**Hand-over after the visit: small driverless carrier for bench-to-bench parts**

The customer runs an assembly hall where people carry parts bins between benches all day. They want a small tape-guided vehicle (AGV) with a two-level rack, loaded by hand. They will run and repair the fleet themselves. We expect to build 200 a year. It is a middle-priced product: cost counts, but a stopped line costs them more.

**Load**
- One stacking bin, 520 x 370 x 80 mm, on each level: 35 kg below, 15 kg above.
- The lower bin must come out sideways at the bench with the upper one in place.
- Upper shelf no higher than 800 mm.

**Room**
- At most 800 mm long and 480 mm wide.
- Must turn on the spot within a 1.2 m circle.
- At most 65 kg unladen, the limit of their repair table.

**Duty**
- At least 30 m/min on a clear track, for an 8-hour shift on one charge; recharged overnight.
- Dry indoor concrete, uneven by up to 5 mm under any one wheel, with 3 degree ramps taken fully loaded.
- Follows the magnetic tape, 50 mm wide, and reads the RFID tags already on the floor.

**People**
- Staff walk the same aisles. It must slow and halt for an obstacle, and stop on touch at either end. Their safety officer will assess it to ISO 3691-4.
- Start and stop buttons at least 550 mm up, so nobody kneels to send it on.

**Upkeep**
- One fitter with hand tools changes the battery in ten minutes.
- One person can push a dead vehicle off the track.

Our side: a general metalworking shop with machining, welding, sheet work and assembly, and regular suppliers for castings, mouldings, rubber, finishing, electronics and drive parts.

**Design reasoning**

**What the loads ask**

I budget 50 kg for the vehicle, so it rolls at 100 kg. On a 3 degree ramp gravity takes 981 x sin 3° = 51 N and rolling about 29 N. Starting at 0.5 m/s² adds 50 N. That makes 130 N at the floor.

The payload sits high. With 35 kg at about 480 mm and 15 kg at about 760, I estimate the loaded centre of mass at 390 mm up. Braking will therefore matter more than climbing.

**Where the wheels go**

One steered drive wheel in front would carry only about 350 N of the loaded weight, so it would need a grip of 0.37 to give 130 N, and less weight rests on it uphill. It would also stand where the tape sensor and tag reader belong. Two driven wheels on one axle steer by their speed difference and turn on the spot.

An axle at mid-length would sweep the smallest circle, but the drives fill the body from side to side and the battery wants that same floor. I put the axle 315 mm behind the seam between nose and body, with the battery ahead of it. The farthest point is then a front bumper corner, √(211.5² + 470²) = 515 mm from the turning centre: a circle of 1,031 mm.

Four wheels fixed to a stiff box stand on three of them, and the idle one may be a drive wheel. So the two front casters share a rocker on a central pin. It tilts 1.85 degrees each way, which lets the casters differ by 7.4 mm.

A third caster under the tail stops the vehicle rocking back. At the foot of a ramp it must rise 161 x tan 3° = 8.4 mm or it lifts the drive wheels, and 13.4 mm if a 5 mm bump lies just there, so it trails on a sprung arm with 11 x 206/160 = 14.2 mm of travel. The spring, 20 N/mm pressed in by 5 mm, gives 100 N, so the arm yields once its wheel carries 100 x 118/206 = 57 N. About 540 N of the loaded weight then stays on the drive wheels. The bump takes some 50 N more off them.

**Fitting two drives across 410 mm**

The wheels are 180 mm across. A 100 W motor at 3,000 rpm gives 0.32 Nm; through 50:1 at 80 % that is 12.7 Nm at 60 rpm, or 34 m/min. The ramp start needs 130 x 0.09 / 2 = 5.9 Nm a wheel.

Gearhead, motor, brake and encoder add up to 52 + 54 + 24 + 15 = 145 mm. The two encoders end 6 mm apart. An in-line gearhead would add an output shaft and coupling to that length, so I buy a flat spur gearhead with a hollow shaft, its motor 70 mm above the axle.

The gearhead should not carry the vehicle. Each wheel shaft runs in two 6202 bearings in its own turned steel housing. At the ramp start a wheel carries about 340 N, which puts 340 x 26.9/16.4 = 560 N on the outer bearing. Side scrub of half that load, at a radius of 90 mm, adds 170 x 90/16.4 = 930 N. The bearing's static rating is about 3,700 N. Housing and gearhead centre in one bore of a 6 mm folded bracket, held by four M8 screws. The hub is turned aluminium with a polyurethane tyre injected onto it.

A spring brake on each motor holds the vehicle without power. Each has a latching release lever that stands out through the rear hatch, so a dead vehicle can be pushed.

**A body for 200 a year**

A moulded shell or cast frame would need tools that 200 a year cannot repay. A bolted profile frame would still need panels. I weld the chassis from laser-cut, folded sheet: 3 mm S235 for the floor and caster bridge, 2 mm DC01 for walls, 1.5 mm for skins, powder coated after welding. Round the guide sensor I keep steel down: the floor has a gap there, the sensor's bracket is aluminium, and a stainless bar backs the bumper across the gap. The nose wall and the caster bridge are still steel within 15 mm of it, so the sensor is zeroed in place.

The nose is a separate weldment with rolled corners and a 45 degree control face. Two forked lugs and two tabs hold it, each with 2 mm of play for weld scatter. Its leads cross the seam in two latching plugs.

**The open-sided rack**

Four full-height posts would shut in the lower bin. I put two posts on the left and cantilever the upper tray, so the right side is open above a 25 mm rim. With tray and bin, 15 kg puts about 90 N on each arm, 212 mm from the post's axis: 19 Nm. A 20 mm square 304 tube with 2 mm wall sees about 26 MPa. The tubes are sawn, welded and polished, which leaves no paint for bins to scrape. The start and stop box hangs under the front upper arm, its buttons 664 mm up. It holds the reset button too, on the last two poles of its coupling: low on the nose, that button would make people kneel after every emergency stop.

**Stopping for people**

Grip limits forward braking to about 2 m/s² loaded, since the weight moves off the drive wheels. From 0.57 m/s, with 50 ms of delay, the stop takes about 110 mm on the level and 140 down the ramp. A 35 mm bumper cannot absorb that. So infrared sensors first slow the vehicle to 0.1 m/s, and trip the safety relay at 250 mm. Six ultrasonic probes also watch the front and corners. A floor tag ahead of each blind corner makes the controller slow to 0.1 m/s as well.

From 0.1 m/s a stop takes 7 to 8 mm. The bumper's switch trips within 2 mm, and its web has 14.5 mm before it meets the carrier. Reversing is held to 0.1 m/s. Stop buttons, bumpers and brake levers all act through the relay, which opens two contactors in series and drops the brakes.

The long bumper at each end is 423 mm wide, as wide as the vehicle. At 350 mm the front one would leave the corners to the probes. The rear one would leave them to the short bumpers beside the tail, which the trays overhang by 23 mm from 435 mm up. At full width it meets a person first, 65 mm behind the trays. But the flat sheet behind it ends some 75 mm short of each end. There the rubber can slide back by up to 14.5 mm before its web meets the carrier bar, which uses up the travel that the stop needs. A 5 mm stainless strip, as long and as high as the rubber, must go behind it on longer studs. The 15 N that close the switch bend its free ends by about 0.2 mm.

**Energy and wiring**

I estimate a mean of 90 W, so a shift takes 720 Wh. Lead-acid at 35 Wh/kg and 80 % discharge would weigh 26 kg and bring the vehicle to about 76 kg, over the table's limit. A 25.6 V lithium iron phosphate pack of 30 Ah would hold 768 Wh, and fall short once it had lost a little over 6 %. I take 40 Ah, which is 1,024 Wh in 10 kg. Its 24 cells stand in three rows of eight, 34 mm apart, so the case is 290 mm long. It slides out through the left wall on a tray.

Controller, drivers and rail devices stand on one aluminium deck above the battery, wired on the bench. Leads pass through grommets and saddles to latching plugs and terminals. The rack's cable runs down the front post to a coupling on the deck.

**Order of building and repair**

The coated chassis takes the rear arm first, then drives and wheels, then the rocker and front sensors. The wired nose and tail follow, then the deck, the front and rear covers, the rack and the middle cover, and last the battery. The middle roof cover slides out sideways from under the rack, so with the lower tray unscrewed the electronics can be reached with the rack's frame in place. Bearings, casters, switches and rail devices are standard parts that the customer can buy.

**Check against the brief**

- Bins: met. Each tray is 390 x 530 mm clear inside its hems, and the lower bin lifts over the rim and out to the right.
- Loads of 35 and 15 kg: met by calculation. A lower arm, held at both ends, gets at most 190 x 0.4/4 = 19 Nm, or about 34 MPa across a rivet nut's hole; the upper arms see 26, and 304 yields at about 210. A loaded rack test is due.
- Upper shelf: met, 718 mm of the 800 allowed.
- Length and width: met, 710 and 423 mm against 800 and 480; the strips behind the bumpers will make the length 720.
- Turning circle: met, 1,031 mm of 1,200, or 2 x √(211.5² + 475²) = 1,040 mm with the strips.
- Mass: not shown yet. 50 kg is my budget, but adding up the pieces gives about 60. That leaves 5 under the limit of 65 for the strips, 0.9 kg together, the scanner and errors in the sum. It must be added up again with both drawn, and the first vehicle weighed. Rolling at 110 kg, the ramp start takes 143 N, or 6.4 Nm a wheel, half of what the drives give.
- Speed: met, 34 m/min against 30.
- Ramp: torque suffices by calculation, and so does grip: 143 N on the 490 left on the drive wheels asks 0.29, and polyurethane on dry concrete gives about 0.5. The arm's travel is too tight: 14.2 mm, against the 13.4 that the foot and a 5 mm bump under the rear caster need together, leaves 0.8 for weld scatter and tyre wear. The notch in the rear wall that stops the arm must go 1 mm higher, for 12 x 206/160 = 15.5 mm. The rear bumper, 25 mm up, keeps 25 − 240 x tan 3° = 12 mm at the foot.
- Uneven floor: met. Even with both front caster wheels swung inward they can differ by 5.8 mm, and the floor asks 5.
- Shift: met by calculation, 1,024 x 0.8/90 = 9.1 h with a fifth of the pack's capacity lost. Eight hours then allow a mean of 819/8 = 102 W, laser scanner included; the real draw has to be measured.
- Overnight charge: met, a little over 4 h at 10 A.
- Tape and tags: to be tested on their floor.
- Halting for obstacles and on touch: missed. The stopping distances suffice by calculation and are to be tested, but someone who steps in closer than the 250 mm zone can meet the front bumper at more speed than it can absorb. A safety laser scanner, though dearer, must replace the infrared sensors and hold the drivers to creep through the safety relay, its slow zone so wide that the vehicle creeps before anyone can step in. That width, and room for the scanner in the nose, have still to be worked out.
- ISO 3691-4: to be assessed, once the scanner is in. The long bumpers span the full 423 mm, but their outer 75 mm at each end can't be relied on until the strips stand behind them. Their switches end 9 mm short of one end and 3 mm short of the other.
- Buttons: met, start and stop at 664 mm on the rack and reset at 650 mm, all above 550. A second start and stop pair sits low on the nose.
- Battery change: four screws and three plugs; to be timed.
- Pushing by hand: possible with both levers raised; effort to be tested.
- Cost: not costed; bought parts, scanner included, and shop hours have to be priced for 200 a year before release.

The model that follows lacks the scanner, the strips behind the long bumpers and the higher notch, which must be drawn and tested before release.

design.py (build123d, millimetres) builds the pieces and their assembly, and ends with product, the parts list, where each made piece names the folder of its shop programs. Its other words: bodies: what moves as one, the first standing still; joins: how the copies of a body hold; joints: a tree, each at 0 in the pose drawn; stops: copies that meet at the end of a range; couples: gears, screws, belts and cables; rolls: how it runs on the floor; springs: their two ends; cables: drawn only; order: each copy with the way it comes from, and how far; show: about six seconds of the product at work; along: threaded on before the wire is fixed; carries: the load of its use; yearly: how many are made in a year; spec: the ratings, loads, sizes and flows of such a product; drives: what moves each axis; tools: tool points with their payload. Part 1 of 4:

FILE: design.py
"""Tape-guided carrier AGV: a welded steel chassis on two drive wheels and three casters, with a two-level stainless rack."""
import math

from build123d import *

# The nose points to -y, its seam with the body lies at y = 0, and the vehicle's left is +x.

SIDES = (1, -1)  # left, right
EAST, WEST, AFT, FORE, UP, DOWN = (1, 0, 0), (-1, 0, 0), (0, 1, 0), (0, -1, 0), (0, 0, 1), (0, 0, -1)
LOW, HIGH = (Align.CENTER, Align.CENTER, Align.MIN), (Align.CENTER, Align.CENTER, Align.MAX)

# Standard parts, by thread
PITCH = {3: 0.5, 4: 0.7, 5: 0.8, 6: 1, 8: 1.25}
CLEAR = {3: 3.4, 4: 4.5, 5: 5.5, 6: 6.6, 8: 9}
LOOSE = {4: 5, 6: 9}  # holes that meet nuts in a weldment
HEAVY_WASHER = {4: (4.3, 12, 1.6), 5: (5.3, 15, 2), 6: (6.4, 17, 3)}  # DIN 7349: bore, across, thick
BUTTON_HEAD = {3: (5.7, 1.65, 2), 4: (7.6, 2.2, 2.5), 5: (9.5, 2.75, 3), 6: (10.5, 3.3, 4)}  # ISO 7380: across, high, key
CAP_HEAD = {3: (5.5, 3, 2.5), 4: (7, 4, 3), 5: (8.5, 5, 4), 6: (10, 6, 5), 8: (13, 8, 6)}  # ISO 4762
SUNK_HEAD = 13.44  # ISO 10642 M6
FLANGE_HEAD, FLANGE_NUT = (9.4, 0.8, 10), (11.8, 1, 7.1)  # flange across and thick; the length of ISO 7380-2 M4, the height of DIN 6926 M5
NUT, WELD_NUT_PILOT = {3: (5.5, 4), 4: (7, 5), 5: (8, 6.2), 8: (14, 6.5)}, 10.5  # flats, high: ISO 10511 lock nuts, and a DIN 929 weld nut M8
CLINCH = {3: (4.2, 6.3, 1.5), 4: (5.4, 7.9, 2), 5: (6.4, 8.7, 2), 6: (8.7, 11, 4)}  # hole, body, high
STANDOFF = {3: 4.2, 5: 7.1}
SMALL_GROMMET, PLUG_GROMMET, DECK_GROMMET = (7, 4), (20, 16), (32, 25)  # hole, bore
E_CLIP = (8, 16, 1)  # DIN 6799: groove, across, thick

# Chassis
WIDTH, LENGTH, SKIRT, ROOF = 410, 430, 30, 340
SKIN, WALL, PLATE, BEND_R = 1.5, 2, 3, 2
HALF, INNER, FLOOR, LEDGE = WIDTH / 2, WIDTH / 2 - WALL, SKIRT + PLATE, ROOF - SKIN
FLANGE, FLANGE_X = 22, 192  # top flanges and the line of their screws
FRONT_BEAM, REAR_BEAM, PORTAL_TOP = 56, 32, 312
COVER_Y, COVER_SEAMS, COVER_GAP = (110, 345), (86, 369), 1  # the middle cover slides out from under the rack
HATCH, HATCH_Z, HATCH_LAP = (310, 220), 205, 18
HATCH_HOLES = [(x * (HATCH[0] - HATCH_LAP) / 2, z * (HATCH[1] - HATCH_LAP) / 2) for x in (-1, 0, 1) for z in SIDES]
HATCH_VENT, HATCH_VENT_PITCH = (60, 4), (80, 12)
SIDE_SCREW_Y, SIDE_SCREW_Z = (106, 340), 286
TAIL, TAIL_Z, TAIL_LIP = (280, 90, 68), 24, 15  # it covers the rear caster and carries the three rear bumpers
TAIL_SCREWS, TAIL_LEAD = [(side * 160, z) for side in SIDES for z in (60, 75)], (57, 46)

# Nose
NOSE, NOSE_R, SLOPE = 120, 70, 45
CORNER_X, CORNER_Y = HALF - NOSE_R, NOSE_R - NOSE
COS, SIN = math.cos(math.radians(SLOPE)), math.sin(math.radians(SLOPE))
# The nose slides straight on until it meets the side walls. Two forked lugs then lie on the caster bridge and two tabs on the portal,
# each with 2 of play round its stud or screw, which takes up the scatter of both weldments
NOSE_PLAY, NOSE_GAP = 2, 2.5  # at each fixing; round the base plate
LUG_STUD, LUG_TIP, LUG_Y, LUG_NECK, LUG_WRAP = (112, -46), 100, (-62, -36), 165, 40  # its edge follows the corner for 40 degrees
NOSE_TAB, NOSE_TAB_X, NOSE_TAB_Z = (24, 21, 10), 112, 306  # wide, long under the slope, long below its screw
# Two latching plugs carry all the nose's leads across the seam, to sockets in ears of the portal; two rows of contacts each
SEAM_COLUMNS, SEAM_X, SEAM_Z, SEAM_PITCH, SEAM_EAR = {1: 13, -1: 7}, {1: 147, -1: -161}, 190, 4.2, (7, 70)  # left, right; the ear's rim and height
SEAM_HIGH, SEAM_WALL, SEAM_MOUTH, SEAM_DEEP, SEAM_BACK, SEAM_BARB = 9.6, 1.7, 10, 18, 24, 0.6
SLOT, SLOT_X, SLOT_Z = (71, 18), 95.5, 117
PROBE_HOLE, PROBE_DEPTH, CORNER_PROBE_Z = 20.5, 26, 198
FRONT_PROBES = [(side * x, z) for x, z in ((33, 112), (113, 179)) for side in SIDES]
GRILLE_D, GRILLE_PITCH, GRILLE_Z = 3, (11.5, 9.5), 133
GRILLE = [(i * GRILLE_PITCH[0], GRILLE_Z + j * GRILLE_PITCH[1]) for i in range(-4, 5) for j in range(9) if abs(i) > 1 or j < 3]
VENT, VENT_AT, VENT_PITCH, VENT_ROWS = (15, 2), (-26, 222), (25, 6), 8

# Control face: places are (x, y) on the slope, y running up it and 0 at its top edge
DOOR, DOOR_Y, DOOR_GAP = (288, 122), -88, 0.75
DOOR_SCREWS = [(side * 137, y) for side in SIDES for y in (-41, -132)]
DOOR_TAB, DOOR_TAB_HOLE, DOOR_LEDGE = (25, 16), 6, (190, 20)
HINGE, HINGE_X, HINGE_Y, HINGE_SCREWS = (25, 22, 1.5), 114, DOOR_Y - (DOOR[1] + DOOR_GAP) / 2, 14
KNUCKLE_R, KNUCKLE_Z, HINGE_HEEL, DOOR_SWING = 2.5, 2.7, 3.8, 120
SCREEN, SCREEN_GLASS, SCREEN_CUTOUT, SCREEN_DEPTH, SCREEN_AT = (128, 90, 3), (86, 52), (119, 81), 30, (0, -88)
SCREEN_SCREWS, SCREEN_CLAMP, GASKET_FREE, GASKET_FITTED = 80, 24, 2, 1.4
BUTTON_HOLE, BUTTON_DEPTH, BUTTON_STROKE, LEGEND_T = 22.3, 34, 3, 1.5  # IEC 60947-5-1, 22 mm devices
BUTTON_NOTCH = (3.2, 24.1)  # its key notch: wide, and long with the hole
METER_AT, STOP_AT, AMBER_AT, GREEN_AT = (-105, -60), (105, -60), (-105, -105), (105, -105)
SOCKET_AT, POWER_AT = (-178, -40), (173, -43)
METER_CUTOUT, METER_SCREWS, SOCKET_HOLE, SOCKET_SCREWS, DEVICE_DEPTH, EAR_T = (32, 24), 42, 22.3, 34, 24, 3

# Bumpers: a long one at each end, as wide as the vehicle, and a short one in each step beside the tail
BUMPER, BUMPER_Z, BUMPER_WALL, BUMPER_CAP = (417, 35, 28), 39, 3, 3  # long between the caps, deep, high
CARRIER, SWITCH_STRIP, BUMPER_STUDS, BUMPER_LEAD_X = (403, 19, 5), (14, 4), (-128, 128), -114
SHORT_BUMPER, SHORT_X, SHORT_CARRIER, SHORT_STUDS, SHORT_WINDOW = 60, 177, 46, (-14, 14), (42, 12)  # the window in the rear wall clears its nuts
BUMPER_SPACER, BUMPER_SLOT = 2.5, 10  # the carrier squeezes the rubber lips to this; the gap between them
# The switch lies in a closed chamber in the tip, between a nib and a solid web, and trips within 2. The web meets the carrier at 15,
# which leaves 13 for a stop from 0.1 m/s that takes 7
SWITCH_SEAT, SWITCH_PLAY = 25, 0.6
BUMPER_COLLAR, COLLAR_SLOT = 6, 8  # at one end the lead turns round the web in a collar
GROMMET_SLEEVE = 8  # it lines the hole in the carrier too
BUMPER_BAR = (208, 10, 20)  # it backs the bumper across the guide bar's gap in the floor
BUMPER_RELIEF = (34, 11)  # in the floor, for the front bumper's nuts and lead

# Wheels and drives: z runs outward along the axle from the bracket's outer face, y up
AXLE_Y, WHEEL_D, WHEEL_W, WHEEL_PROUD, ARCH_R = 315, 180, 40, 3, 95
AXLE_Z = WHEEL_D / 2
HUB_D, TYRE_R, CAP_D, CAP_T, CAP_CHAMFER = 150, 5, 50, 4, 1
RIM_D, TYRE_LIP, TYRE_DRAFT = 165, 3, 1  # the tread wraps over the rim's outer edge
BRACKET_X, BRACKET_T, BRACKET_R, BRACKET_W, BRACKET_FOOT, BRACKET_TOP = 154, 6, 8, 140, 80, 92
BRACKET_BOLTS, BRACKET_NOTCH = [(x, z) for x in (-56, 56) for z in (-42, -68)], (76, 40)
GUARD_X = 160
WHEEL_OUT = HALF + WHEEL_PROUD - BRACKET_X
WHEEL_IN = WHEEL_OUT - WHEEL_W
BORE, BEARING_D, BEARING_W = 15, 35, 11  # 6202-2RS with C3 clearance
BEARING_Z = (1.6, 18)
BEARING_END = BEARING_Z[1] + BEARING_W
HOUSING_FLANGE, HOUSING_NOSE, HOUSING_LIP, SPIGOT, HOUSING_PCD = (80, 8), (46, 32), 30, (45, 3), 66
PILOT_D, GEARHEAD_PILOT = SPIGOT[0] - 0.02, 2.2  # housing and gearhead both centre in the bracket's bore and seat on its faces, clear of each other
CLIP_GROOVE, CLIP_T = (37, 1.6), 1.5  # DIN 472 for a 35 bore
COLLAR_D, SHAFT_ENDS, SHAFT_TAP, SEAT_FIT, SLIP_FIT = 20, (-54, 51.5), 18, 0.01, 0.02
BEARING_SEAT, BEARING_FLOAT, SPACER_BORE = BEARING_D + 0.01, 0.2, BORE + 0.1  # the seat is H7: the outer rings slide in
GEAR_SEAT = BORE - 0.06  # its play takes up that of both pilots
HUB_WEB, HUB_DISH, HUB_RECESS = (33.5, 52), 152, 124
HUB_POCKET = (40, 148, 11)  # inside, outside, deep
KEY_W, KEY_DEPTH, HUB_KEYWAY = 5, 3, 9.8  # DIN 6885 for a 15 shaft
GEAR_KEY, WHEEL_KEY = (32, -32), (16, 42)  # long, middle
FRAME_80, GEARHEAD_T, CLUSTER_Y, MOTOR_Y, STAGES = 80, 52, 41, 70, (6.25, 8)
GEARHEAD_SCREWS = [(side * 30, 62) for side in SIDES]
MOTOR, BRAKE, ENCODER = (78, 54), (64, 24), (44, 15)  # across, long
MOTOR_Z = -BRACKET_T - GEARHEAD_T
BRAKE_Z = MOTOR_Z - MOTOR[1]
ENCODER_Z = BRAKE_Z - BRAKE[1]
LEVER, LEVER_RING, LEVER_Z, LEVER_SWING = (145, 12, 3), (52, 60), BRAKE_Z - 4.5, 20  # the brake's hand release
LEVER_X, LEVER_SLOT = BRACKET_X + LEVER_Z, (8, 66)

# Casters
FRONT_CASTER = dict(high=83, wheel=65, wide=25, trail=25, plate=72, thick=3, holes=56, screw=6, race=46)
REAR_CASTER = dict(high=68, wheel=50, wide=20, trail=18, plate=52, thick=3, holes=40, screw=5, race=36)
CASTER_X, REAR_CASTER_Y, REAR_WELL = 115, 458, 96
PIN_D, PIN_HOLE, PIN_END, CLIP_PLAY = 10, 10.3, 4, 0.6  # both pivots: a pin of bright bar in two plastic bushes
BUSH, BUSH_FLANGE, END_PLAY = (10.05, 12, 5), (18, 1), 0.5

# The front casters share a rocker, so the vehicle stands on three points and both drive wheels keep their load
BRIDGE, BRIDGE_WINDOW, LEG_WINDOW, ROCKER_GAP = (2 * (HALF - FLANGE), 140), 76, (90, 28), 5
MIDDLE_WINDOW, MIDDLE_WINDOW_Y = (76, 70), 11
ROCKER = (310, BRIDGE[1] - 2 * (PLATE + END_PLAY + BUSH_FLANGE[1]), 29)
ROCKER_TOP, ROCKER_PIN_Z, ROCKER_WINDOW, ROCKER_WINDOW_X = FRONT_CASTER["high"] + PLATE, 68, (24, 106), 60
BRIDGE_TOP = ROCKER_TOP + ROCKER_GAP + PLATE

# The rear caster trails on a sprung arm, which gives way at the foot of a 3 degree ramp, and meets the rear wall once the vehicle has rocked back 5 degrees
ARM_W, ARM_PIN, ARM_TOP, ARM_NOTCH = 72, (270, 52), REAR_CASTER["high"] + PLATE, (84, 82)
ARM_EDGE = [(258, 41), (376, 41), (384, FLOOR), (400, FLOOR), (410, 54), (486, 54)]  # its flanges' lower edge; the heel rests on the floor plate
ARM_BRACKET = (ARM_W + 2 * (BUSH_FLANGE[1] + END_PLAY + PLATE), 30, 30)
SPRING_Y, SPRING_D, SPRING_WIRE, SPRING_COILS, SPRING_FREE, SPRING_FITTED = 388, 22, 3, 6, 43, 38
POST_D, POST_WALL, POST_HOLE, POST_LENGTH, SPRING_CAP = 13, 2, 17, ARM_TOP + SPRING_FITTED - FLOOR, 24
POST_HOLE_Y = SPRING_Y + 0.5  # the hole moves forward as the arm rises

# Battery: it slides in from the left under a fixed clamp, and the side hatch pushes it home
BATTERY, BATTERY_Y, BATTERY_LIP, BATTERY_WELL = (290, 120, 180), 140, 16, (250, 96)
CLAMP_W, CLAMP_FOOT, CLAMP_LIP, CLAMP_PLAY = 56, 35, 36, 1.5  # the foot passes the right wall's top flange
CLAMP_X, CLAMP_HOLES = (BATTERY[0] + WALL) / 2, [(16, -18), (16, 18), (27, 0)]
PUSHER, PUSHER_Z, PAD_T, PAD_SQUEEZE = (100, 26), 55, 6, 2
PUSHER_X = BATTERY[0] / 2 + PAD_T - PAD_SQUEEZE
BATTERY_TOP = FLOOR + WALL + BATTERY[2]
STRAP, STRAP_Z = (96, 30, 25), 170  # span, standing off, wide
BATTERY_PLUG, PLUG_AT, PLUG_DEPTH, PLUG_GRIP, PLUG_POLES = (11, 27), (41, 75), 8, 0.04, 13  # XT150
DATA_PLUG, DATA_AT = (9, 27), (14, 75)
BATTERY_WINDOW, SIDE_HATCH = (BATTERY[1] + 6, BATTERY[2] + 4), (156, 192)
SIDE_HATCH_Z, SIDE_HATCH_HOLES = FLOOR + WALL + BATTERY_WINDOW[1] / 2, (142, 160)

# Sensors
SENSOR_PANEL, SENSOR_PANEL_Y, SENSOR_TOWER, SENSOR_FOOT = (280, 44), -90, (80, 114), (152, 52)
SENSOR_PANEL_SCREWS = [(side * ROCKER_WINDOW_X, -46) for side in SIDES]
PROBE_SLOT, PROBE_SLOT_LEAN = 18, 33  # the lower probes' leads lie in slots that are open at the top
OBSTACLE, OBSTACLE_SCREWS, OBSTACLE_WINDOW = (76, 22, 27), 56, (28, 14)  # the window passes its plug
SPEAKER, SPEAKER_Z, SPEAKER_SCREWS, SPEAKER_HOLE = (66, 24), 171, 54, 12
GUIDE_BAR, GUIDE_Y, GUIDE_Z, GUIDE_SCREWS, GUIDE_LEAD_X = (165, 28, 25), -90, 30, 90, 72
GUIDE_BRACKET, GUIDE_SLOT_Z, GUIDE_WINDOW, GUIDE_GAP = (116, 32, 36), 76, (26, 10, 27), 184
READER, READER_Y, READER_SCREWS, READER_CAP, READER_DROP, READER_LEAD = (80, 28), -15, 64, 12, 25, (ROCKER_WINDOW_X, 42)
SONAR_BOX, SONAR_Y, SONAR_SCREWS = (96, 44, 22), -14, 110

# Electrical deck
DECK, DECK_Y, DECK_Z, DECK_SCREWS = (360, 264), sum(SIDE_SCREW_Y) / 2, 230, (340, 220)
DECK_RAIL, APRON_Y, APRON = (43, 72), 75, 34
BOARD, BOARD_Y, BOARD_HOLES, BOARD_RISE = (190, 110, 1.6), 153, [(x, y) for x in (-90, 0, 90) for y in (-35, 35)], 10
BOARD_TOP = DECK_Z + BOARD_RISE + BOARD[2]
DRIVER, DRIVER_X, DRIVER_Y, DRIVER_SCREWS = (60, 80, 28), 127, 150, 92
RAIL, RAIL_Y, RAIL_SCREWS = (320, 35, 7.5), 310, 300  # EN 60715 top-hat rail
MODULE = (80, 52)  # long and high, for all that clips on the rail
MODULE_WIDTHS = {"Charge relay-1": 18, "Charge fuse-1": 18, "Contactor-1": 36, "Contactor-2": 36, "Minus block-1": 28, "Plus block-1": 28,
                 "Main fuse-1": 18, "Logic fuse-1": 18, "Converter-1": 52.5, "Safety relay-1": 45}  # side by side, from the right
MODULE_X = {name: sum(list(MODULE_WIDTHS.values())[:k]) + k + wide / 2 - 153 for k, (name, wide) in enumerate(MODULE_WIDTHS.items())}
DRIVE_RISER, BATTERY_RISER = (45, 240), (140, 228)
DECK_GROMMETS = [(side * DRIVE_RISER[0], DRIVE_RISER[1]) for side in SIDES] + [BATTERY_RISER]
SADDLE, SADDLE_WALL, SADDLE_X, SADDLE_Y, SADDLE_Z = (40, 12, 16), 2, (-55, 0, 55), (140, 230), 256  # its window and length; on the apron; on the deck rails
CLIP_BORE, BRIDGE_CLIP, NOSE_CLIP, FLOOR_CLIP_Y = 6.4, (88, -52), (-42, 160), (300, 360)
COUPLING, COUPLING_AT = (14.5, 42, 8), (169, 167)  # M12: across, long, thread
SOCKET_ROW, SOCKET_PITCH, WIRE, EDGE_WIRE = 48, 2.5, 1.6, 1  # the controller's latching sockets stand in two rows, and one at each end
FRONT_SOCKETS = {"front edge": -71, "right sensor": -55, "speaker": -38, "door": -14, "left sensor": 15, "sonar": 40, "reader": 56, "guide": 72}
REAR_SOCKETS = {"right corner": -86, "right drive": -69, "battery": -50, "left drive": -31, "rear edge": -14, "left corner": -5, "safety": 15, "guards": 49, "box": 73, "supply": 84}
SOCKETS = {**{name: (x, -SOCKET_ROW) for name, x in FRONT_SOCKETS.items()}, **{name: (x, SOCKET_ROW) for name, x in REAR_SOCKETS.items()},
           "left driver": (87, -16), "right driver": (-87, -16)}

# Rack
TUBE, TUBE_WALL, TUBE_R, RACK_W = 20, 2, 3, 420
FRAME_Y, TRAY_Z = (45, 410), (435, 717)
TRAY, TRAY_T, TRAY_Y, TRAY_SCREW_PITCH = (400, 540, 25), 1.2, 220, 155
TRAY_X = RACK_W / 2 - TUBE - 1.5 - TRAY[0] / 2
TRAY_SCREW_X = [TRAY_X + k * TRAY_SCREW_PITCH for k in (-1, 0, 1)]
HEM, HEM_R = 8, 1.2
RIVET_NUT = (6, 11)
RACK_RAILS = [(-160, TRAY_Z[0]), (160, TRAY_Z[0]), (160, TRAY_Z[1])]  # x and top of the tubes that tie the two frames
FOOT_PLATE, FOOT_HOLE = (24, 27), 15
FOOT_Y = [y + way * (TUBE / 2 + FOOT_HOLE) for y, way in zip(FRAME_Y, SIDES)]
BIN, BIN_WALL, BIN_TAPER, BIN_RIM, BIN_FOOT, BIN_RIBS = (370, 520, 80), 2.5, 4, 7, 3, (110, 150)
BOX, BOX_AT, BOX_WALL, BOX_LID, BOX_BUTTONS = (130, 65, 65), (-35, 10), 3, 20, 60  # wide, high, deep; x and front face
BOX_SCREWS, BOX_LID_SCREWS, BOX_GLAND = 90, (116, 51), (10, -45)
BOX_RESET = (-3, -14)  # on the lid, between start and stop
BOX_Z = TRAY_Z[1] - TUBE - BOX[1] / 2
BOX_SCREW_X = [BOX_AT[0] + side * BOX_SCREWS / 2 for side in SIDES]
RACK_LEAD, RACK_CABLE = (166, 22), 5


def facing(at, way, x_dir=None):
    """The place at a point, with its z along way."""
    return Location(Plane(origin=at, x_dir=x_dir, z_dir=way))


def square(pitch, other=None):
    """The four corners of a hole pattern."""
    return [(i * pitch / 2, j * (other or pitch) / 2) for i in SIDES for j in SIDES]


def folded(points, thick, radius=BEND_R):
    """The section of a bent sheet, from the corners of its middle line and the inside radius."""
    with BuildSketch() as section:
        with BuildLine():
            FilletPolyline(*points, radius=radius + thick / 2)
        trace(line_width=thick)
    return section.sketch


def circles(points, d):
    """A sketch of like holes."""
    with BuildSketch() as holes:
        with Locations(*points):
            Circle(d / 2)
    return holes.sketch


def half_section(points):
    """The outline (radius, z) of a round piece, to be revolved about z."""
    with BuildSketch(Plane.XZ) as section:
        Polygon(*points, align=None)
    return section.sketch


# ---------------------------------------------------------------- chassis

def make_base_plate():
    inset = SKIN + NOSE_GAP
    with BuildPart() as plate:
        with BuildSketch() as outline:
            Rectangle(2 * (HALF - inset), NOSE - inset, align=(Align.CENTER, Align.MAX))
            fillet(outline.vertices().group_by(Axis.Y)[0], NOSE_R - inset)
            Rectangle(2 * INNER, LENGTH - WALL, align=(Align.CENTER, Align.MIN))
            with Locations(*ear_holes((0, inset - NOSE), BUMPER_BAR[0] + BUMPER_RELIEF[0] + 4)):
                RectangleRounded(BUMPER_RELIEF[0], 2 * BUMPER_RELIEF[1], 3, mode=Mode.SUBTRACT)
            with Locations((0, -NOSE)):  # steel stays clear of the guide bar
                Rectangle(GUIDE_GAP, 2 * NOSE, mode=Mode.SUBTRACT)
            with Locations(*[(side * HALF, AXLE_Y) for side in SIDES]):
                RectangleRounded(2 * (HALF - GUARD_X), 2 * ARCH_R, 4, mode=Mode.SUBTRACT)
            RectangleRounded(BRIDGE[0] - 2 * PLATE, BRIDGE[1] - 2 * PLATE, 20, mode=Mode.SUBTRACT)
            with Locations((0, BATTERY_Y)):
                RectangleRounded(*BATTERY_WELL, 10, mode=Mode.SUBTRACT)
            add(circles([(0, REAR_CASTER_Y)], REAR_WELL), mode=Mode.SUBTRACT)
            add(circles(WELD_NUTS, WELD_NUT_PILOT), mode=Mode.SUBTRACT)
            add(circles(CLAMP_SCREWS, CLINCH[5][0]), mode=Mode.SUBTRACT)
        extrude(amount=PLATE)
    return plate.part


def make_bumper_bar():  # stainless, which leaves the guide bar's field alone
    with BuildPart() as bar:
        Box(*BUMPER_BAR)
    return bar.part


def side_wall():
    """What both side walls share, as it lies on the left."""
    with BuildPart() as wall:
        extrude(Plane.XZ * folded([(-WALL / 2, SKIRT), (-WALL / 2, LEDGE - WALL / 2), (-FLANGE, LEDGE - WALL / 2)], WALL), LENGTH, dir=AFT)
        with BuildSketch(Plane.YZ):
            with Locations((AXLE_Y, AXLE_Z)):
                Circle(ARCH_R)
                Rectangle(2 * ARCH_R, AXLE_Z, align=(Align.CENTER, Align.MAX))
            add(circles([(y, SIDE_SCREW_Z) for y in SIDE_SCREW_Y], CLEAR[4]))
        extrude(amount=-WALL, mode=Mode.SUBTRACT)
        with BuildSketch(Plane((FLANGE_X - HALF, 0, LEDGE))):
            add(circles([(0, y) for y in COVER_Y], CLINCH[4][0]))
            add(circles([(0, y) for y in FOOT_Y], CLINCH[6][0]))
        extrude(amount=-WALL, mode=Mode.SUBTRACT)
    return wall.part


def make_left_wall():
    with BuildPart() as wall:
        add(side_wall())
        with BuildSketch(Plane.YZ):  # the battery's window
            with Locations((BATTERY_Y, SIDE_HATCH_Z)):
                RectangleRounded(*BATTERY_WINDOW, 4)
                add(circles(square(*SIDE_HATCH_HOLES), CLINCH[4][0]))
        extrude(amount=-WALL, mode=Mode.SUBTRACT)
    return wall.part


def make_right_wall():
    with BuildPart() as wall:
        add(mirror(side_wall(), Plane.YZ, mode=Mode.PRIVATE))
    return wall.part


def end_wall(bottom, beam):
    """A cross wall at y = 0 whose top folds toward +y as a beam between the side walls' flanges."""
    shoulder = LEDGE - WALL - BEND_R - 2
    with BuildPart() as wall:
        extrude(Plane.YZ * folded([(WALL / 2, shoulder), (WALL / 2, LEDGE - WALL / 2), (beam, LEDGE - WALL / 2)], WALL), HALF - FLANGE, both=True)
        with Locations((0, WALL / 2, bottom)):
            Box(2 * INNER, WALL, shoulder - bottom, align=LOW)
    return wall.part


def make_portal():
    with BuildPart() as portal:
        add(end_wall(FLOOR, FRONT_BEAM))
        with BuildSketch(Plane.XZ):
            RectangleRounded(2 * (HALF - FLANGE), 2 * PORTAL_TOP, 12)
            with Locations(*NOSE_SCREWS):
                RectangleRounded(NOSE_TAB[0], 2 * NOSE_TAB[2], 4, mode=Mode.SUBTRACT)
            add(circles(NOSE_SCREWS, CLINCH[4][0]))
            for side in SIDES:
                wide, high = seam_cutout(side)
                with Locations((SEAM_X[side] + side * SEAM_EAR[0], SEAM_Z)):
                    RectangleRounded(wide + 4 * SEAM_EAR[0], SEAM_EAR[1], 4, mode=Mode.SUBTRACT)
                with Locations((SEAM_X[side], SEAM_Z)):
                    Rectangle(wide, high)
        extrude(amount=-WALL, mode=Mode.SUBTRACT)
        extrude(Plane.XY.offset(LEDGE) * circles([RACK_LEAD], PLUG_GROMMET[0] + 4), -WALL, mode=Mode.SUBTRACT)
    return portal.part


def make_rear_wall():
    with BuildPart() as wall:
        add(end_wall(SKIRT, REAR_BEAM))
        with BuildSketch(Plane.XZ):
            with Locations((0, HATCH_Z)):
                RectangleRounded(HATCH[0] - 2 * HATCH_LAP, HATCH[1] - 2 * HATCH_LAP, 10)
                add(circles(HATCH_HOLES, CLINCH[4][0]))
            RectangleRounded(ARM_NOTCH[0], 2 * ARM_NOTCH[1], 4)
            add(circles(TAIL_SCREWS, CLINCH[5][0]))
            add(circles([(-TAIL_LEAD[0], TAIL_LEAD[1])], SMALL_GROMMET[0]))
            with Locations(*ear_holes((0, BUMPER_Z), 2 * SHORT_X)):
                SlotOverall(*SHORT_WINDOW)
        extrude(amount=-WALL, mode=Mode.SUBTRACT)
    return wall.part


def make_tail():
    wide, deep, high = TAIL
    face, inset = deep - WALL / 2, WALL + BEND_R + 2.5
    half = [(HALF, WALL / 2), ((wide - WALL) / 2, WALL / 2), ((wide - WALL) / 2, face)]
    with BuildPart() as tail:
        extrude(Plane.YZ * folded([(1, high - WALL / 2), (face, high - WALL / 2), (face, WALL / 2), (deep - TAIL_LIP, WALL / 2)], WALL), wide / 2 - inset, both=True)
        extrude(Plane.XY.offset(high / 2) * folded(half + [(-x, y) for x, y in half[::-1]], WALL), high / 2 - inset, both=True)
        with Locations((0, 1, high)):  # the lid runs on over the sides
            Box(wide, deep - inset - 1, WALL, align=(Align.CENTER, Align.MIN, Align.MAX))
        with BuildSketch(Plane.XZ):
            add(circles([(x, z - TAIL_Z) for x, z in TAIL_SCREWS], CLEAR[5]))
            with Locations(*ear_holes((0, BUMPER_Z - TAIL_Z), 2 * SHORT_X)):
                add(circles([(x, 0) for x in SHORT_STUDS], CLEAR[5]))
                Circle(SMALL_GROMMET[0] / 2)
        extrude(amount=-WALL, mode=Mode.SUBTRACT)
        with BuildSketch(Plane.XZ.offset(-deep)):
            add(circles([(x, BUMPER_Z - TAIL_Z) for x in BUMPER_STUDS], CLEAR[5]))
            add(circles([(-BUMPER_LEAD_X, BUMPER_Z - TAIL_Z)], SMALL_GROMMET[0]))
        extrude(amount=WALL, mode=Mode.SUBTRACT)
    return tail.part


def make_wheel_guard():
    middle = ARCH_R + WALL / 2
    with BuildPart() as guard:
        with BuildSketch():
            with BuildLine():
                Line((middle, FLOOR - AXLE_Z), (middle, 0))
                CenterArc((0, 0), middle, 0, 180)
                Line((-middle, 0), (-middle, FLOOR - AXLE_Z))
            trace(line_width=WALL)
        extrude(amount=INNER - GUARD_X)
    return guard.part


def channel(wide, high):
    """The section of a folded channel of plate, open downward, with its back on y = 0."""
    leg = (wide - PLATE) / 2
    return folded([(-leg, -high), (-leg, -PLATE / 2), (leg, -PLATE / 2), (leg, -high)], PLATE, PLATE)


def make_caster_bridge():  # a box, open downward, whose ends pass the rocker's load into the portal
    high, inset = BRIDGE_TOP - FLOOR, 2 * PLATE + 2
    with BuildPart() as bridge:
        for plane, span, run in ((Plane.XZ, *BRIDGE), (Plane.YZ, *BRIDGE[::-1])):
            extrude(plane * channel(span, high), run / 2 - inset, both=True)
            with BuildSketch(plane):  # the walls run on past the bends, and are welded at the corners
                with Locations(*ear_holes((0, -high), span - PLATE)):
                    Rectangle(PLATE, high - inset, align=(Align.CENTER, Align.MIN))
            extrude(amount=run / 2 - PLATE - 0.3, both=True)
        with BuildSketch():
            with GridLocations(2 * CASTER_X, 0, 2, 1):
                RectangleRounded(BRIDGE_WINDOW, BRIDGE_WINDOW, 8)
            with Locations((0, MIDDLE_WINDOW_Y)):
                RectangleRounded(*MIDDLE_WINDOW, 8)
            add(circles(SENSOR_PANEL_SCREWS + SONAR_FEET, CLINCH[4][0]))
            add(circles(LUG_STUDS, 5))
            add(circles([READER_LEAD], PLUG_GROMMET[0]))
        extrude(amount=-PLATE, mode=Mode.SUBTRACT)
        with BuildSketch(Plane.XZ):
            add(circles([(0, ROCKER_PIN_Z - BRIDGE_TOP)], PIN_HOLE))
            with Locations(*ear_holes((0, -(high + PLATE) / 2), 2 * CASTER_X)):
                SlotOverall(*LEG_WINDOW)
        extrude(amount=BRIDGE[1], both=True, mode=Mode.SUBTRACT)
        extrude(Plane.XZ * circles(ear_holes((0, GUIDE_SLOT_Z - BRIDGE_TOP), GUIDE_SCREWS), 4), BRIDGE[1], mode=Mode.SUBTRACT)
    return bridge.part


def make_battery_tray():  # it runs out to the window's sill
    lip, start = (BATTERY[1] + 1 + WALL) / 2, 4 - BATTERY[0] / 2
    with BuildPart() as tray:
        extrude(Plane.YZ.offset(start) * folded([(-lip, BATTERY_LIP), (-lip, WALL / 2), (lip, WALL / 2), (lip, BATTERY_LIP)], WALL), INNER - 3 - start, dir=EAST)
    return tray.part


def roof_sheet(start, end):
    """The roof from y = start to y = end, with the holes that fall in it."""
    with BuildPart() as cover:
        with BuildSketch():
            with Locations((0, start)):
                RectangleRounded(WIDTH, end - start, 2, align=(Align.CENTER, Align.MIN))
            add(circles(COVER_SCREWS, LOOSE[4]), mode=Mode.SUBTRACT)
            add(circles(FOOT_SCREWS, LOOSE[6]), mode=Mode.SUBTRACT)
            add(circles([RACK_LEAD], PLUG_GROMMET[0]), mode=Mode.SUBTRACT)
        extrude(amount=SKIN)
    return cover.part


def make_front_cover():
    return roof_sheet(0, COVER_SEAMS[0] - COVER_GAP)


def make_top_cover():
    return roof_sheet(*COVER_SEAMS)


def make_rear_cover():
    return roof_sheet(COVER_SEAMS[1] + COVER_GAP, LENGTH)


def make_side_hatch():
    with BuildPart() as hatch:
        with BuildSketch():
            RectangleRounded(*SIDE_HATCH, 6)
            add(circles(square(*SIDE_HATCH_HOLES), CLEAR[4]), mode=Mode.SUBTRACT)
        extrude(amount=SKIN)
    return hatch.part


def make_rear_hatch():
    with BuildPart() as hatch:
        with BuildSketch():
            RectangleRounded(*HATCH, 6)
            add(circles(HATCH_HOLES, CLEAR[4]), mode=Mode.SUBTRACT)
            with GridLocations(*HATCH_VENT_PITCH, 3, 6):
                SlotOverall(*HATCH_VENT, mode=Mode.SUBTRACT)
            with Locations(*ear_holes((0, AXLE_Z + MOTOR_Y - HATCH_Z), 2 * LEVER_X)):
                RectangleRounded(*LEVER_SLOT, 2, mode=Mode.SUBTRACT)
        extrude(amount=SKIN)
    return hatch.part


# ---------------------------------------------------------------- nose

def rim_height(y, turn):
    """Where the nose wall meets the underside of the slope, at y and turn degrees round the corner from the side."""
    return ROOF - SKIN / COS + (y + SKIN * SIN * math.sin(math.radians(turn)) ** 2) * SIN / COS


def make_nose_corner():
    """The rolled corner on the left; its top edge stays square to the sheet."""
    across = lambda turn: Plane(Pos(CORNER_X, CORNER_Y) * Rot(0, 0, -turn) * Rot(90, 0, 0))
    with BuildPart() as corner:
        with BuildSketch(across(90)):
            with Locations((NOSE_R, SKIRT)):
                Rectangle(SKIN, ROOF - SKIRT, align=(Align.MAX, Align.MIN))
        revolve(axis=Axis((CORNER_X, CORNER_Y, 0), UP), revolution_arc=90)
        for turn in range(-10, 101, 5):
            with BuildSketch(across(turn)):
                with Locations((NOSE_R, rim_height(CORNER_Y - NOSE_R * math.sin(math.radians(turn)), turn))):
                    Rectangle(10, 2 * NOSE, align=(Align.CENTER, Align.MIN))
        loft(mode=Mode.SUBTRACT)
        with BuildSketch(Plane(CORNER_PROBES[0])):
            Circle(PROBE_HOLE / 2)
        extrude(amount=-5, mode=Mode.SUBTRACT)
    return corner.part


def make_nose_wall():
    with BuildPart() as wall:
        with BuildSketch(Plane.YZ.offset(HALF)):
            Polygon((CORNER_Y, SKIRT), (0, SKIRT), (0, rim_height(0, 0)), (CORNER_Y, rim_height(CORNER_Y, 0)), align=None)
            with Locations(VENT_AT), GridLocations(*VENT_PITCH, 2, VENT_ROWS):
                SlotOverall(*VENT, mode=Mode.SUBTRACT)
        extrude(amount=-SKIN)
        add(make_nose_corner())
        mirror(about=Plane.YZ)
        with BuildSketch(Plane.XZ.offset(NOSE)):
            with Locations((0, SKIRT)):
                Rectangle(2 * CORNER_X, rim_height(-NOSE, 90) - SKIRT, align=(Align.CENTER, Align.MIN))
            with Locations(*[(side * SLOT_X, SLOT_Z) for side in SIDES]):
                RectangleRounded(*SLOT, 2, mode=Mode.SUBTRACT)
            add(circles(FRONT_PROBES, PROBE_HOLE), mode=Mode.SUBTRACT)
            add(circles(GRILLE, GRILLE_D), mode=Mode.SUBTRACT)
            add(circles([(x, BUMPER_Z) for x in BUMPER_STUDS], CLEAR[5]), mode=Mode.SUBTRACT)
            add(circles([(BUMPER_LEAD_X, BUMPER_Z)], SMALL_GROMMET[0]), mode=Mode.SUBTRACT)
        extrude(amount=-SKIN)
    return wall.part


def hinge_holes(way):
    """The screws of both hinges on the door (way 1) or on the slope (way -1)."""
    return [(side * HINGE_X + k * HINGE_SCREWS / 2, HINGE_Y + way * HINGE_SCREWS / 2) for side in SIDES for k in SIDES]


def ear_holes(at, pitch):
    return [(at[0] + side * pitch / 2, at[1]) for side in SIDES]


def keyed_hole():
    """A 22 mm device's hole with its key notch."""
    with BuildSketch() as hole:
        Circle(BUTTON_HOLE / 2)
        Rectangle(BUTTON_NOTCH[0], BUTTON_NOTCH[1] - BUTTON_HOLE / 2, align=(Align.CENTER, Align.MIN))
    return hole.sketch


def make_nose_slope():
    top, knee, brow = -SKIN - 0.1, CORNER_Y / COS, -NOSE / COS
    with BuildPart() as slope:
        with BuildSketch():
            with BuildLine():
                Polyline((HALF, knee), (HALF, top), (-HALF, top), (-HALF, knee))
                EllipticalCenterArc((-CORNER_X, knee), NOSE_R, NOSE_R / COS, start_angle=180, arc_size=90)
                Line((-CORNER_X, brow), (CORNER_X, brow))
                EllipticalCenterArc((CORNER_X, knee), NOSE_R, NOSE_R / COS, start_angle=270, arc_size=90)
            make_face()
            with Locations((0, DOOR_Y)):
                RectangleRounded(DOOR[0] + 2 * DOOR_GAP, DOOR[1] + 2 * DOOR_GAP, 3 + DOOR_GAP, mode=Mode.SUBTRACT)
            with Locations(POWER_AT):
                add(keyed_hole(), mode=Mode.SUBTRACT)
            add(circles([SOCKET_AT], SOCKET_HOLE), mode=Mode.SUBTRACT)
            add(circles(ear_holes(SOCKET_AT, SOCKET_SCREWS), CLEAR[3]), mode=Mode.SUBTRACT)
            add(circles(hinge_holes(-1), CLINCH[3][0]), mode=Mode.SUBTRACT)
        extrude(amount=-SKIN)
    return slope.part


def make_door():
    with BuildPart() as door:
        with BuildSketch():
            with Locations((0, DOOR_Y)):
                RectangleRounded(*DOOR, 3)
            with Locations(SCREEN_AT):
                RectangleRounded(*SCREEN_CUTOUT, 1, mode=Mode.SUBTRACT)
            with Locations(METER_AT):
                RectangleRounded(*METER_CUTOUT, 1, mode=Mode.SUBTRACT)
            add(circles([STOP_AT, AMBER_AT, GREEN_AT], BUTTON_HOLE), mode=Mode.SUBTRACT)
            add(circles(DOOR_SCREWS + ear_holes(METER_AT, METER_SCREWS), CLEAR[3]), mode=Mode.SUBTRACT)
            add(circles(hinge_holes(1), CLEAR[3]), mode=Mode.SUBTRACT)
        extrude(amount=-SKIN)
    return door.part


def make_door_tab():
    with BuildPart() as tab:
        with BuildSketch():
            with Locations((DOOR_TAB[0] / 2 - DOOR_TAB_HOLE, 0)):
                RectangleRounded(*DOOR_TAB, 2)
            Circle(CLINCH[3][0] / 2, mode=Mode.SUBTRACT)
        extrude(amount=-SKIN)
    return tab.part


def make_door_ledge():
    with BuildPart() as ledge:
        with BuildSketch():
            RectangleRounded(*DOOR_LEDGE, 2)
        extrude(amount=-SKIN)
    return ledge.part


def make_nose_lug():  # its outer edge lies in the nose's corner, which locates it; turned over, it does for the other side
    (front, back), radius, fork = LUG_Y, NOSE_R - SKIN, 5 + 2 * NOSE_PLAY
    with BuildPart() as lug:
        with BuildSketch() as outline:
            with BuildLine():
                corner = CenterArc((CORNER_X, CORNER_Y), radius, 0, -LUG_WRAP)
                Polyline(corner @ 1, (LUG_NECK, front), (LUG_TIP, front), (LUG_TIP, back), (CORNER_X + radius, back), corner @ 0)
            make_face()
            fillet(outline.vertices().group_by(Axis.X)[0].sort_by(Axis.Y)[0], 6)
            with Locations(LUG_STUD):
                Circle(fork / 2, mode=Mode.SUBTRACT)
                Rectangle(fork, back - front, align=(Align.CENTER, Align.MIN), mode=Mode.SUBTRACT)
            chamfer([v for v in outline.vertices().group_by(Axis.Y)[-1] if abs(v.X - LUG_STUD[0]) < fork], 2)
        extrude(amount=WALL / 2, both=True)
    return lug.part


def make_nose_tab():
    wide, long, below = NOSE_TAB
    y, z = -WALL / 2, ROOF - NOSE_TAB_Z - (SKIN + WALL / 2 + WALL / 2 * SIN) / COS
    with BuildPart() as tab:
        extrude(Plane.YZ * folded([(y, -below), (y, z), (y - long * COS, z - long * SIN)], WALL), wide / 2, both=True)
        extrude(Plane.XZ * circles([(0, 0)], 4 + 2 * NOSE_PLAY), WALL, mode=Mode.SUBTRACT)
    return tab.part


def make_screen_clamp():
    leg, back, foot = SCREEN_CUTOUT[0] / 2 + 3, -SCREEN_DEPTH - SKIN / 2, -GASKET_FITTED - SKIN
    with BuildPart() as clamp:
        extrude(Plane.XZ * folded([(-leg, foot), (-leg, back), (leg, back), (leg, foot)], SKIN), SCREEN_CLAMP / 2, both=True)
        extrude(circles(ear_holes((0, 0), SCREEN_SCREWS), CLEAR[4]), -2 * SCREEN_DEPTH, mode=Mode.SUBTRACT)
    return clamp.part


def bumper_section(inset=0):
    """The bumper's D, with its back on y = 0 and its height along x."""
    with BuildSketch() as section:
        with Locations((0, inset)):
            Rectangle(BUMPER[2] - 2 * inset, BUMPER[1] - 2 * inset, align=(Align.CENTER, Align.MIN))
        fillet(section.vertices().group_by(Axis.Y)[-1], 12 - inset)
    return section.sketch


def bumper_profile(length):
    """The rubber for a bumper of that length between its caps."""
    wide, thick = SWITCH_STRIP
    with BuildPart() as bumper:
        with BuildSketch():
            add(bumper_section())
            add(bumper_section(BUMPER_WALL), mode=Mode.SUBTRACT)
            Rectangle(BUMPER_SLOT, 2 * BUMPER_WALL, mode=Mode.SUBTRACT)
            with Locations((0, SWITCH_SEAT)):  # a web from wall to wall backs the switch strip, and a nib lies on it
                Rectangle(BUMPER[2] - BUMPER_WALL, 2 * BUMPER_WALL)
                Rectangle(wide + SWITCH_PLAY, thick, align=(Align.CENTER, Align.MIN), mode=Mode.SUBTRACT)
            with Locations((0, SWITCH_SEAT + thick)):
                Rectangle(BUMPER_WALL, BUMPER[1] - SWITCH_SEAT - thick - 1, align=(Align.CENTER, Align.MIN))
        extrude(amount=(length - BUMPER_COLLAR) / 2, both=True)
    return bumper.part


def make_bumper():
    return bumper_profile(BUMPER[0])


def make_corner_bumper():
    return bumper_profile(SHORT_BUMPER)


def make_bumper_collar():  # its slot passes the lead, and stops the strip
    with BuildPart() as collar:
        with BuildSketch():
            add(bumper_section())
            with Locations((0, BUMPER_WALL)):
                RectangleRounded(BUMPER[2] - 2 * BUMPER_WALL, SWITCH_SEAT - 2 * BUMPER_WALL, 1, align=(Align.CENTER, Align.MIN), mode=Mode.SUBTRACT)
                RectangleRounded(COLLAR_SLOT, BUMPER[1] - 2 * BUMPER_WALL, 2, align=(Align.CENTER, Align.MIN), mode=Mode.SUBTRACT)
        extrude(amount=BUMPER_COLLAR)
    return collar.part


def make_bumper_cap():
    with BuildPart() as cap:
        extrude(bumper_section(), BUMPER_CAP)
    return cap.part


def carrier_bar(length, studs, lead_x):
    with BuildPart() as carrier:
        with BuildSketch():
            RectangleRounded(length, CARRIER[1], 3)
            add(circles([(x, 0) for x in studs], 5), mode=Mode.SUBTRACT)
            add(circles([(lead_x, 0)], SMALL_GROMMET[0]), mode=Mode.SUBTRACT)
        extrude(amount=CARRIER[2])
    return carrier.part


def make_bumper_carrier():
    return carrier_bar(CARRIER[0], BUMPER_STUDS, BUMPER_LEAD_X)


def make_corner_carrier():
    return carrier_bar(SHORT_CARRIER, SHORT_STUDS, 0)


# ---------------------------------------------------------------- drives

HOUSING_SCREWS = square(HOUSING_PCD * math.cos(math.radians(45)))


def make_drive_bracket():
    sole = FLOOR - AXLE_Z
    with BuildPart() as bracket:
        extrude(Plane.YZ * folded([(BRACKET_TOP, -BRACKET_T / 2), (sole + BRACKET_T / 2, -BRACKET_T / 2), (sole + BRACKET_T / 2, -BRACKET_FOOT)], BRACKET_T, BRACKET_R), BRACKET_W / 2, both=True)
        chamfer(bracket.edges().filter_by(Axis.Z).group_by(Axis.Y)[-1], 36)
        with BuildSketch():
            Circle(SPIGOT[0] / 2)
            add(circles(HOUSING_SCREWS + GEARHEAD_SCREWS, CLEAR[6]))
        extrude(amount=-BRACKET_T, mode=Mode.SUBTRACT)
        with BuildSketch(Plane.XZ.offset(-sole)):
            add(circles(BRACKET_BOLTS, CLEAR[8]))
            with Locations((0, -BRACKET_FOOT)):
                RectangleRounded(BRACKET_NOTCH[0], 2 * BRACKET_NOTCH[1], 10)
        extrude(amount=-BRACKET_T, mode=Mode.SUBTRACT)
    return bracket.part


def make_bearing_housing():
    with BuildPart() as housing:
        Cylinder(PILOT_D / 2, SPIGOT[1], align=HIGH)
        Cylinder(HOUSING_FLANGE[0] / 2, HOUSING_FLANGE[1], align=LOW)
        Cylinder(HOUSING_NOSE[0] / 2, HOUSING_NOSE[1], align=LOW)
        Hole(HOUSING_LIP / 2)
        with Locations((0, 0, BEARING_END + BEARING_FLOAT)):
            Cylinder(BEARING_SEAT / 2, BEARING_END + BEARING_FLOAT + SPIGOT[1], align=HIGH, mode=Mode.SUBTRACT)
        chamfer(housing.edges().group_by(Axis.Z)[0], 0.5)
        with Locations((0, 0, BEARING_Z[0])):
            Cylinder(CLIP_GROOVE[0] / 2, CLIP_GROOVE[1], align=HIGH, mode=Mode.SUBTRACT)
        with Locations(*HOUSING_SCREWS):
            Hole(CLEAR[6] / 2)
    return housing.part


def key_outline(length):
    """A DIN 6885 A key seen from above, lying along y."""
    with BuildSketch() as outline:
        SlotOverall(length, KEY_W, rotation=90)
    return outline.sketch


def make_wheel_shaft():
    with BuildPart() as shaft:
        for d, start, end in ((GEAR_SEAT, SHAFT_ENDS[0], BEARING_Z[0]), (BORE + SEAT_FIT, BEARING_Z[0], BEARING_END),
                              (COLLAR_D, BEARING_Z[0] + BEARING_W, BEARING_Z[1]), (BORE - SLIP_FIT, BEARING_END, SHAFT_ENDS[1])):
            with Locations((0, 0, start)):
                Cylinder(d / 2, end - start, align=LOW)
        chamfer(shaft.edges().group_by(Axis.Z)[0] + shaft.edges().group_by(Axis.Z)[-1], 0.5)
        with Locations((0, 0, SHAFT_ENDS[1])):
            Hole(3, SHAFT_TAP)
            Hole(2.5, SHAFT_TAP + 4)
        for length, middle in (GEAR_KEY, WHEEL_KEY):
            extrude(Plane((0, BORE / 2 - KEY_DEPTH, middle), WEST, AFT) * key_outline(length), KEY_W, mode=Mode.SUBTRACT)
    return shaft.part


def make_key(length):
    with BuildPart() as key:
        extrude(key_outline(length), KEY_W)
    return key.part


def make_wheel_spacer():
    with BuildPart() as spacer:
        Cylinder(COLLAR_D / 2, HUB_WEB[0] - BEARING_END, align=LOW)
        Hole(SPACER_BORE / 2)
    return spacer.part


def make_wheel_hub():
    with BuildPart() as hub:
        revolve(half_section([(BORE / 2, HUB_WEB[0]), (HUB_DISH / 2, HUB_WEB[0]), (HUB_DISH / 2, WHEEL_IN), (RIM_D / 2, WHEEL_IN),
                              (RIM_D / 2, WHEEL_OUT - TYRE_LIP), (HUB_D / 2, WHEEL_OUT - TYRE_LIP), (HUB_D / 2, WHEEL_OUT),
                              (HUB_RECESS / 2 + 2, WHEEL_OUT), (HUB_RECESS / 2, HUB_WEB[1]), (BORE / 2, HUB_WEB[1])]), Axis.Z)
        with BuildSketch(Plane.XY.offset(HUB_WEB[0])):
            Circle(HUB_POCKET[1] / 2)
            Circle(HUB_POCKET[0] / 2, mode=Mode.SUBTRACT)
        extrude(amount=HUB_POCKET[2], mode=Mode.SUBTRACT)
        chamfer(hub.edges().filter_by(GeomType.CIRCLE).group_by(SortBy.RADIUS)[0].sort_by(Axis.Z)[0], 0.5)
        with BuildSketch():
            Rectangle(HUB_KEYWAY, KEY_W, align=(Align.MIN, Align.CENTER))
        extrude(amount=WHEEL_OUT, mode=Mode.SUBTRACT)
    return hub.part

def make_tyre():  # polyurethane of 90 Shore A, drafted both ways from the middle of its tread
    side = WHEEL_W / 2
    shoulder = WHEEL_D / 2 - side * math.tan(math.radians(TYRE_DRAFT))
    with BuildPart() as tyre:
        with BuildSketch(Plane.XZ) as section:
            Polygon((RIM_D / 2, -side), (shoulder, -side), (WHEEL_D / 2, 0), (shoulder, side), (HUB_D / 2, side), (HUB_D / 2, side - TYRE_LIP), (RIM_D / 2, side - TYRE_LIP), align=None)
            fillet(section.vertices().group_by(Axis.X)[-2], TYRE_R)
        revolve(axis=Axis.Z)
    return tyre.part


def make_wheel_cap():
    with BuildPart() as cap:
        Cylinder(CAP_D / 2, CAP_T, align=LOW)
        chamfer(cap.edges().group_by(Axis.Z)[-1], CAP_CHAMFER)
        with Locations((0, 0, CAP_T)):
            CounterSinkHole(CLEAR[6] / 2, SUNK_HEAD / 2, counter_sink_angle=90)
    return cap.part


def make_ring(inside, outside, wide):
    with BuildPart() as ring:
        Cylinder(outside / 2, wide, align=LOW)
        Hole(inside / 2)
    return ring.part


def make_circlip():
    with BuildPart() as clip:
        with BuildSketch():
            Circle(CLIP_GROOVE[0] / 2)
            with Locations((0, 0.7)):
                Circle(15.8, mode=Mode.SUBTRACT)
            Rectangle(7, CLIP_GROOVE[0], align=(Align.CENTER, Align.MIN), mode=Mode.SUBTRACT)
        extrude(amount=-CLIP_T)
    return clip.part


# The gearmotor's wheels are drawn as plain discs: (y of the axis, radius, z from, z to)
OUTPUT_DISCS = [(0, 12.5, MOTOR_Z, -BRACKET_T), (0, 36, -36, -22)]
CLUSTER_DISCS = [(CLUSTER_Y, 4.5, -54, -12), (CLUSTER_Y, 24.5, -50, -42)]
ROTOR_DISCS = [(MOTOR_Y, 4, ENCODER_Z - 10, -40), (MOTOR_Y, 20, BRAKE_Z + 10, MOTOR_Z - 10), (MOTOR_Y, 24, BRAKE_Z - 8, BRAKE_Z - 4), (MOTOR_Y, 15, ENCODER_Z - 7, ENCODER_Z - 6)]


def make_discs(discs, play=0):
    """A turning part of the gearmotor, or with play the room that it runs in."""
    with BuildPart() as stack:
        for y, radius, start, end in discs:
            with Locations((0, y, start - play)):
                Cylinder(radius + play, end - start + 2 * play, align=LOW)
    return stack.part


def make_gearhead():
    with BuildPart() as head:
        with BuildSketch(Plane.XY.offset(MOTOR_Z)):
            with Locations((0, MOTOR_Y / 2)):
                RectangleRounded(FRAME_80, FRAME_80 + MOTOR_Y, 10)
        extrude(amount=GEARHEAD_T)
        with Locations((0, 0, -BRACKET_T)):
            Cylinder(PILOT_D / 2, GEARHEAD_PILOT, align=LOW)
            with Locations(*HOUSING_SCREWS, *GEARHEAD_SCREWS):
                Hole(3, 14)
        chamfer(head.edges().group_by(Axis.Z)[-1], 0.5)
        Hole(12.6)
        for discs in (OUTPUT_DISCS, CLUSTER_DISCS, ROTOR_DISCS):
            add(make_discs(discs, 0.1), mode=Mode.SUBTRACT)
    return head.part


def make_gearhead_output():
    with BuildPart() as output:
        add(make_discs(OUTPUT_DISCS))
        Hole(BORE / 2)
        chamfer(output.edges().group_by(Axis.Z)[-1].sort_by(SortBy.RADIUS)[0], 1)
        with BuildSketch():
            Rectangle(KEY_W, HUB_KEYWAY, align=(Align.CENTER, Align.MIN))
        extrude(amount=MOTOR_Z, mode=Mode.SUBTRACT)
    return output.part


def make_motor_can(size, top, flange=0):
    """The stator, the brake or the encoder: a can round the rotor, hanging from z = top."""
    with BuildPart() as can:
        with Locations((0, MOTOR_Y, top)):
            Cylinder(size[0] / 2, size[1], align=HIGH)
        chamfer(can.edges().group_by(Axis.Z)[0], 2)
        if flange:
            with BuildSketch(Plane.XY.offset(top)):
                with Locations((0, MOTOR_Y)):
                    RectangleRounded(FRAME_80, FRAME_80, 10)
            extrude(amount=-flange)
        add(make_discs(ROTOR_DISCS, 0.1), mode=Mode.SUBTRACT)
    return can.part


def make_brake():  # the ends of the window on either side stop its lever
    with BuildPart() as brake:
        add(make_motor_can(BRAKE, BRAKE_Z))
        with BuildSketch(Plane((0, MOTOR_Y, LEVER_Z))):
            Circle(LEVER_RING[1] / 2 + 0.1)
            for turn in (-LEVER_SWING / 2, 0, LEVER_SWING / 2):
                Rectangle(BRAKE[0] + 2, LEVER[1], rotation=turn)
            Circle(LEVER_RING[0] / 2 - 0.05, mode=Mode.SUBTRACT)
        extrude(amount=LEVER[2] / 2 + 0.05, both=True, mode=Mode.SUBTRACT)
    return brake.part


def make_brake_lever():  # raised, its cam ring lifts the brake's plate and stays in a detent
    with BuildPart() as lever:
        with BuildSketch():
            Circle(LEVER_RING[1] / 2)
            with Locations((LEVER[0] / 2, 0)):
                SlotOverall(*LEVER[:2])
            Circle(LEVER_RING[0] / 2, mode=Mode.SUBTRACT)
        extrude(amount=LEVER[2] / 2, both=True)
    return lever.part


# ---------------------------------------------------------------- casters, rocker and rear arm

def caster_axle(c):
    """The wheel's middle, from the middle of the plate's top."""
    return (0, c["trail"], c["wheel"] / 2 - c["high"])


def make_caster_plate(c):
    with BuildPart() as plate:
        with BuildSketch():
            RectangleRounded(c["plate"], c["plate"], 6)
            add(circles(square(c["holes"]), CLEAR[c["screw"]]), mode=Mode.SUBTRACT)
        extrude(amount=-c["thick"])
        Cylinder(c["race"] / 2, 8, align=HIGH)
        Hole(5.05)
    return plate.part


def make_caster_fork(c):
    _, y, z = caster_axle(c)
    span = c["wide"] / 2 + 0.3
    with BuildPart() as fork:
        with BuildSketch(Plane.YZ.offset(span)):
            with BuildLine():
                Line((-10, -11), (10, -11))
                CenterArc((y, z), 8, 0, 360)
            make_hull()
        extrude(amount=2.5)
        mirror(about=Plane.YZ)
        with Locations((0, 0, -8)):
            Cylinder(c["race"] / 2, 6, align=HIGH)
            Cylinder(5, 7, align=LOW)
        with Locations((0, y, z)):
            Cylinder(4, 2 * span + 9, rotation=(0, 90, 0))
    return fork.part


def make_caster_wheel(c):
    with BuildPart() as wheel:
        Cylinder(c["wheel"] / 2, c["wide"])
        fillet(wheel.edges().filter_by(GeomType.CIRCLE), 4)
        Hole(4.05)
    return wheel.part


def make_rocker():
    with BuildPart() as rocker:
        extrude(Plane.YZ * channel(*ROCKER[1:]), ROCKER[0] / 2, both=True)
        with BuildSketch():
            add(circles(CASTER_SCREWS, CLINCH[6][0]))
            add(circles(READER_POSTS, STANDOFF[5]))
            with GridLocations(2 * ROCKER_WINDOW_X, 0, 2, 1):
                RectangleRounded(*ROCKER_WINDOW, 4)
        extrude(amount=-PLATE, mode=Mode.SUBTRACT)
        extrude(Plane.XZ * circles([(0, ROCKER_PIN_Z - ROCKER_TOP)], BUSH[1]), ROCKER[1], both=True, mode=Mode.SUBTRACT)
    return rocker.part


def make_rear_arm():
    start, end = ARM_EDGE[0][0], ARM_EDGE[-1][0]
    with BuildPart() as arm:
        extrude(Plane((0, start, ARM_TOP), EAST, FORE) * channel(ARM_W, ARM_TOP - SKIRT), end - start, dir=AFT)
        with BuildSketch(Plane.YZ):
            Polygon((start, 0), (end, 0), *ARM_EDGE[::-1], align=None)
            add(circles([ARM_PIN], BUSH[1]))
        extrude(amount=ARM_W, both=True, mode=Mode.SUBTRACT)
        with BuildSketch(Plane.XY.offset(ARM_TOP)):
            add(circles([(0, POST_HOLE_Y)], POST_HOLE))
            add(circles(REAR_CASTER_SCREWS, CLINCH[5][0]))
        extrude(amount=-PLATE, mode=Mode.SUBTRACT)
    return arm.part


def make_arm_bracket():
    with BuildPart() as bracket:
        extrude(Plane(origin=(0, 0, 0), x_dir=EAST, z_dir=AFT) * channel(ARM_BRACKET[0], ARM_BRACKET[2]), ARM_BRACKET[1] / 2, both=True)
        fillet(bracket.edges().filter_by(Axis.X).group_by(Axis.Z)[-1], 8)
        extrude(Plane.YZ * circles([(0, ARM_PIN[1] - FLOOR)], PIN_HOLE), ARM_BRACKET[0], both=True, mode=Mode.SUBTRACT)
    return bracket.part


def pivot_pin(span):
    """A pin along z with a clip groove just outside each of two cheeks, span apart."""
    with BuildPart() as pin:
        Cylinder(PIN_D / 2, span + 2 * PIN_END)
        chamfer(pin.edges().filter_by(GeomType.CIRCLE), 0.5)
        with Locations(*[facing((0, 0, side * (span / 2 + CLIP_PLAY)), (0, 0, side)) for side in SIDES]):
            add(make_ring(E_CLIP[0], PIN_D + 1, E_CLIP[2] + 0.05), mode=Mode.SUBTRACT)
    return pin.part


def make_rocker_pin():
    return pivot_pin(BRIDGE[1])


def make_arm_pin():
    return pivot_pin(ARM_BRACKET[0])


def make_pivot_bush():
    with BuildPart() as bush:
        Cylinder(BUSH[1] / 2, BUSH[2] - BUSH_FLANGE[1], align=HIGH)
        chamfer(bush.edges().group_by(Axis.Z)[0], 0.4)
        Cylinder(BUSH_FLANGE[0] / 2, BUSH_FLANGE[1], align=LOW)
        Hole(BUSH[0] / 2)
    return bush.part


def make_pin_clip():
    groove, across, thick = E_CLIP
    with BuildPart() as clip:
        with BuildSketch():
            Circle(across / 2)
            Circle(groove / 2, mode=Mode.SUBTRACT)
            Rectangle(across, 0.85 * groove, align=(Align.MIN, Align.CENTER), mode=Mode.SUBTRACT)
        extrude(amount=thick)
    return clip.part


def make_guide_post():  # a spacer tube inside the spring
    return make_ring(POST_D - 2 * POST_WALL, POST_D, POST_LENGTH)


def make_spring():
    return make_ring(SPRING_D - 2 * SPRING_WIRE, SPRING_D, SPRING_FITTED)


def make_spring_cap():
    return make_ring(CLEAR[8], SPRING_CAP, PLATE)
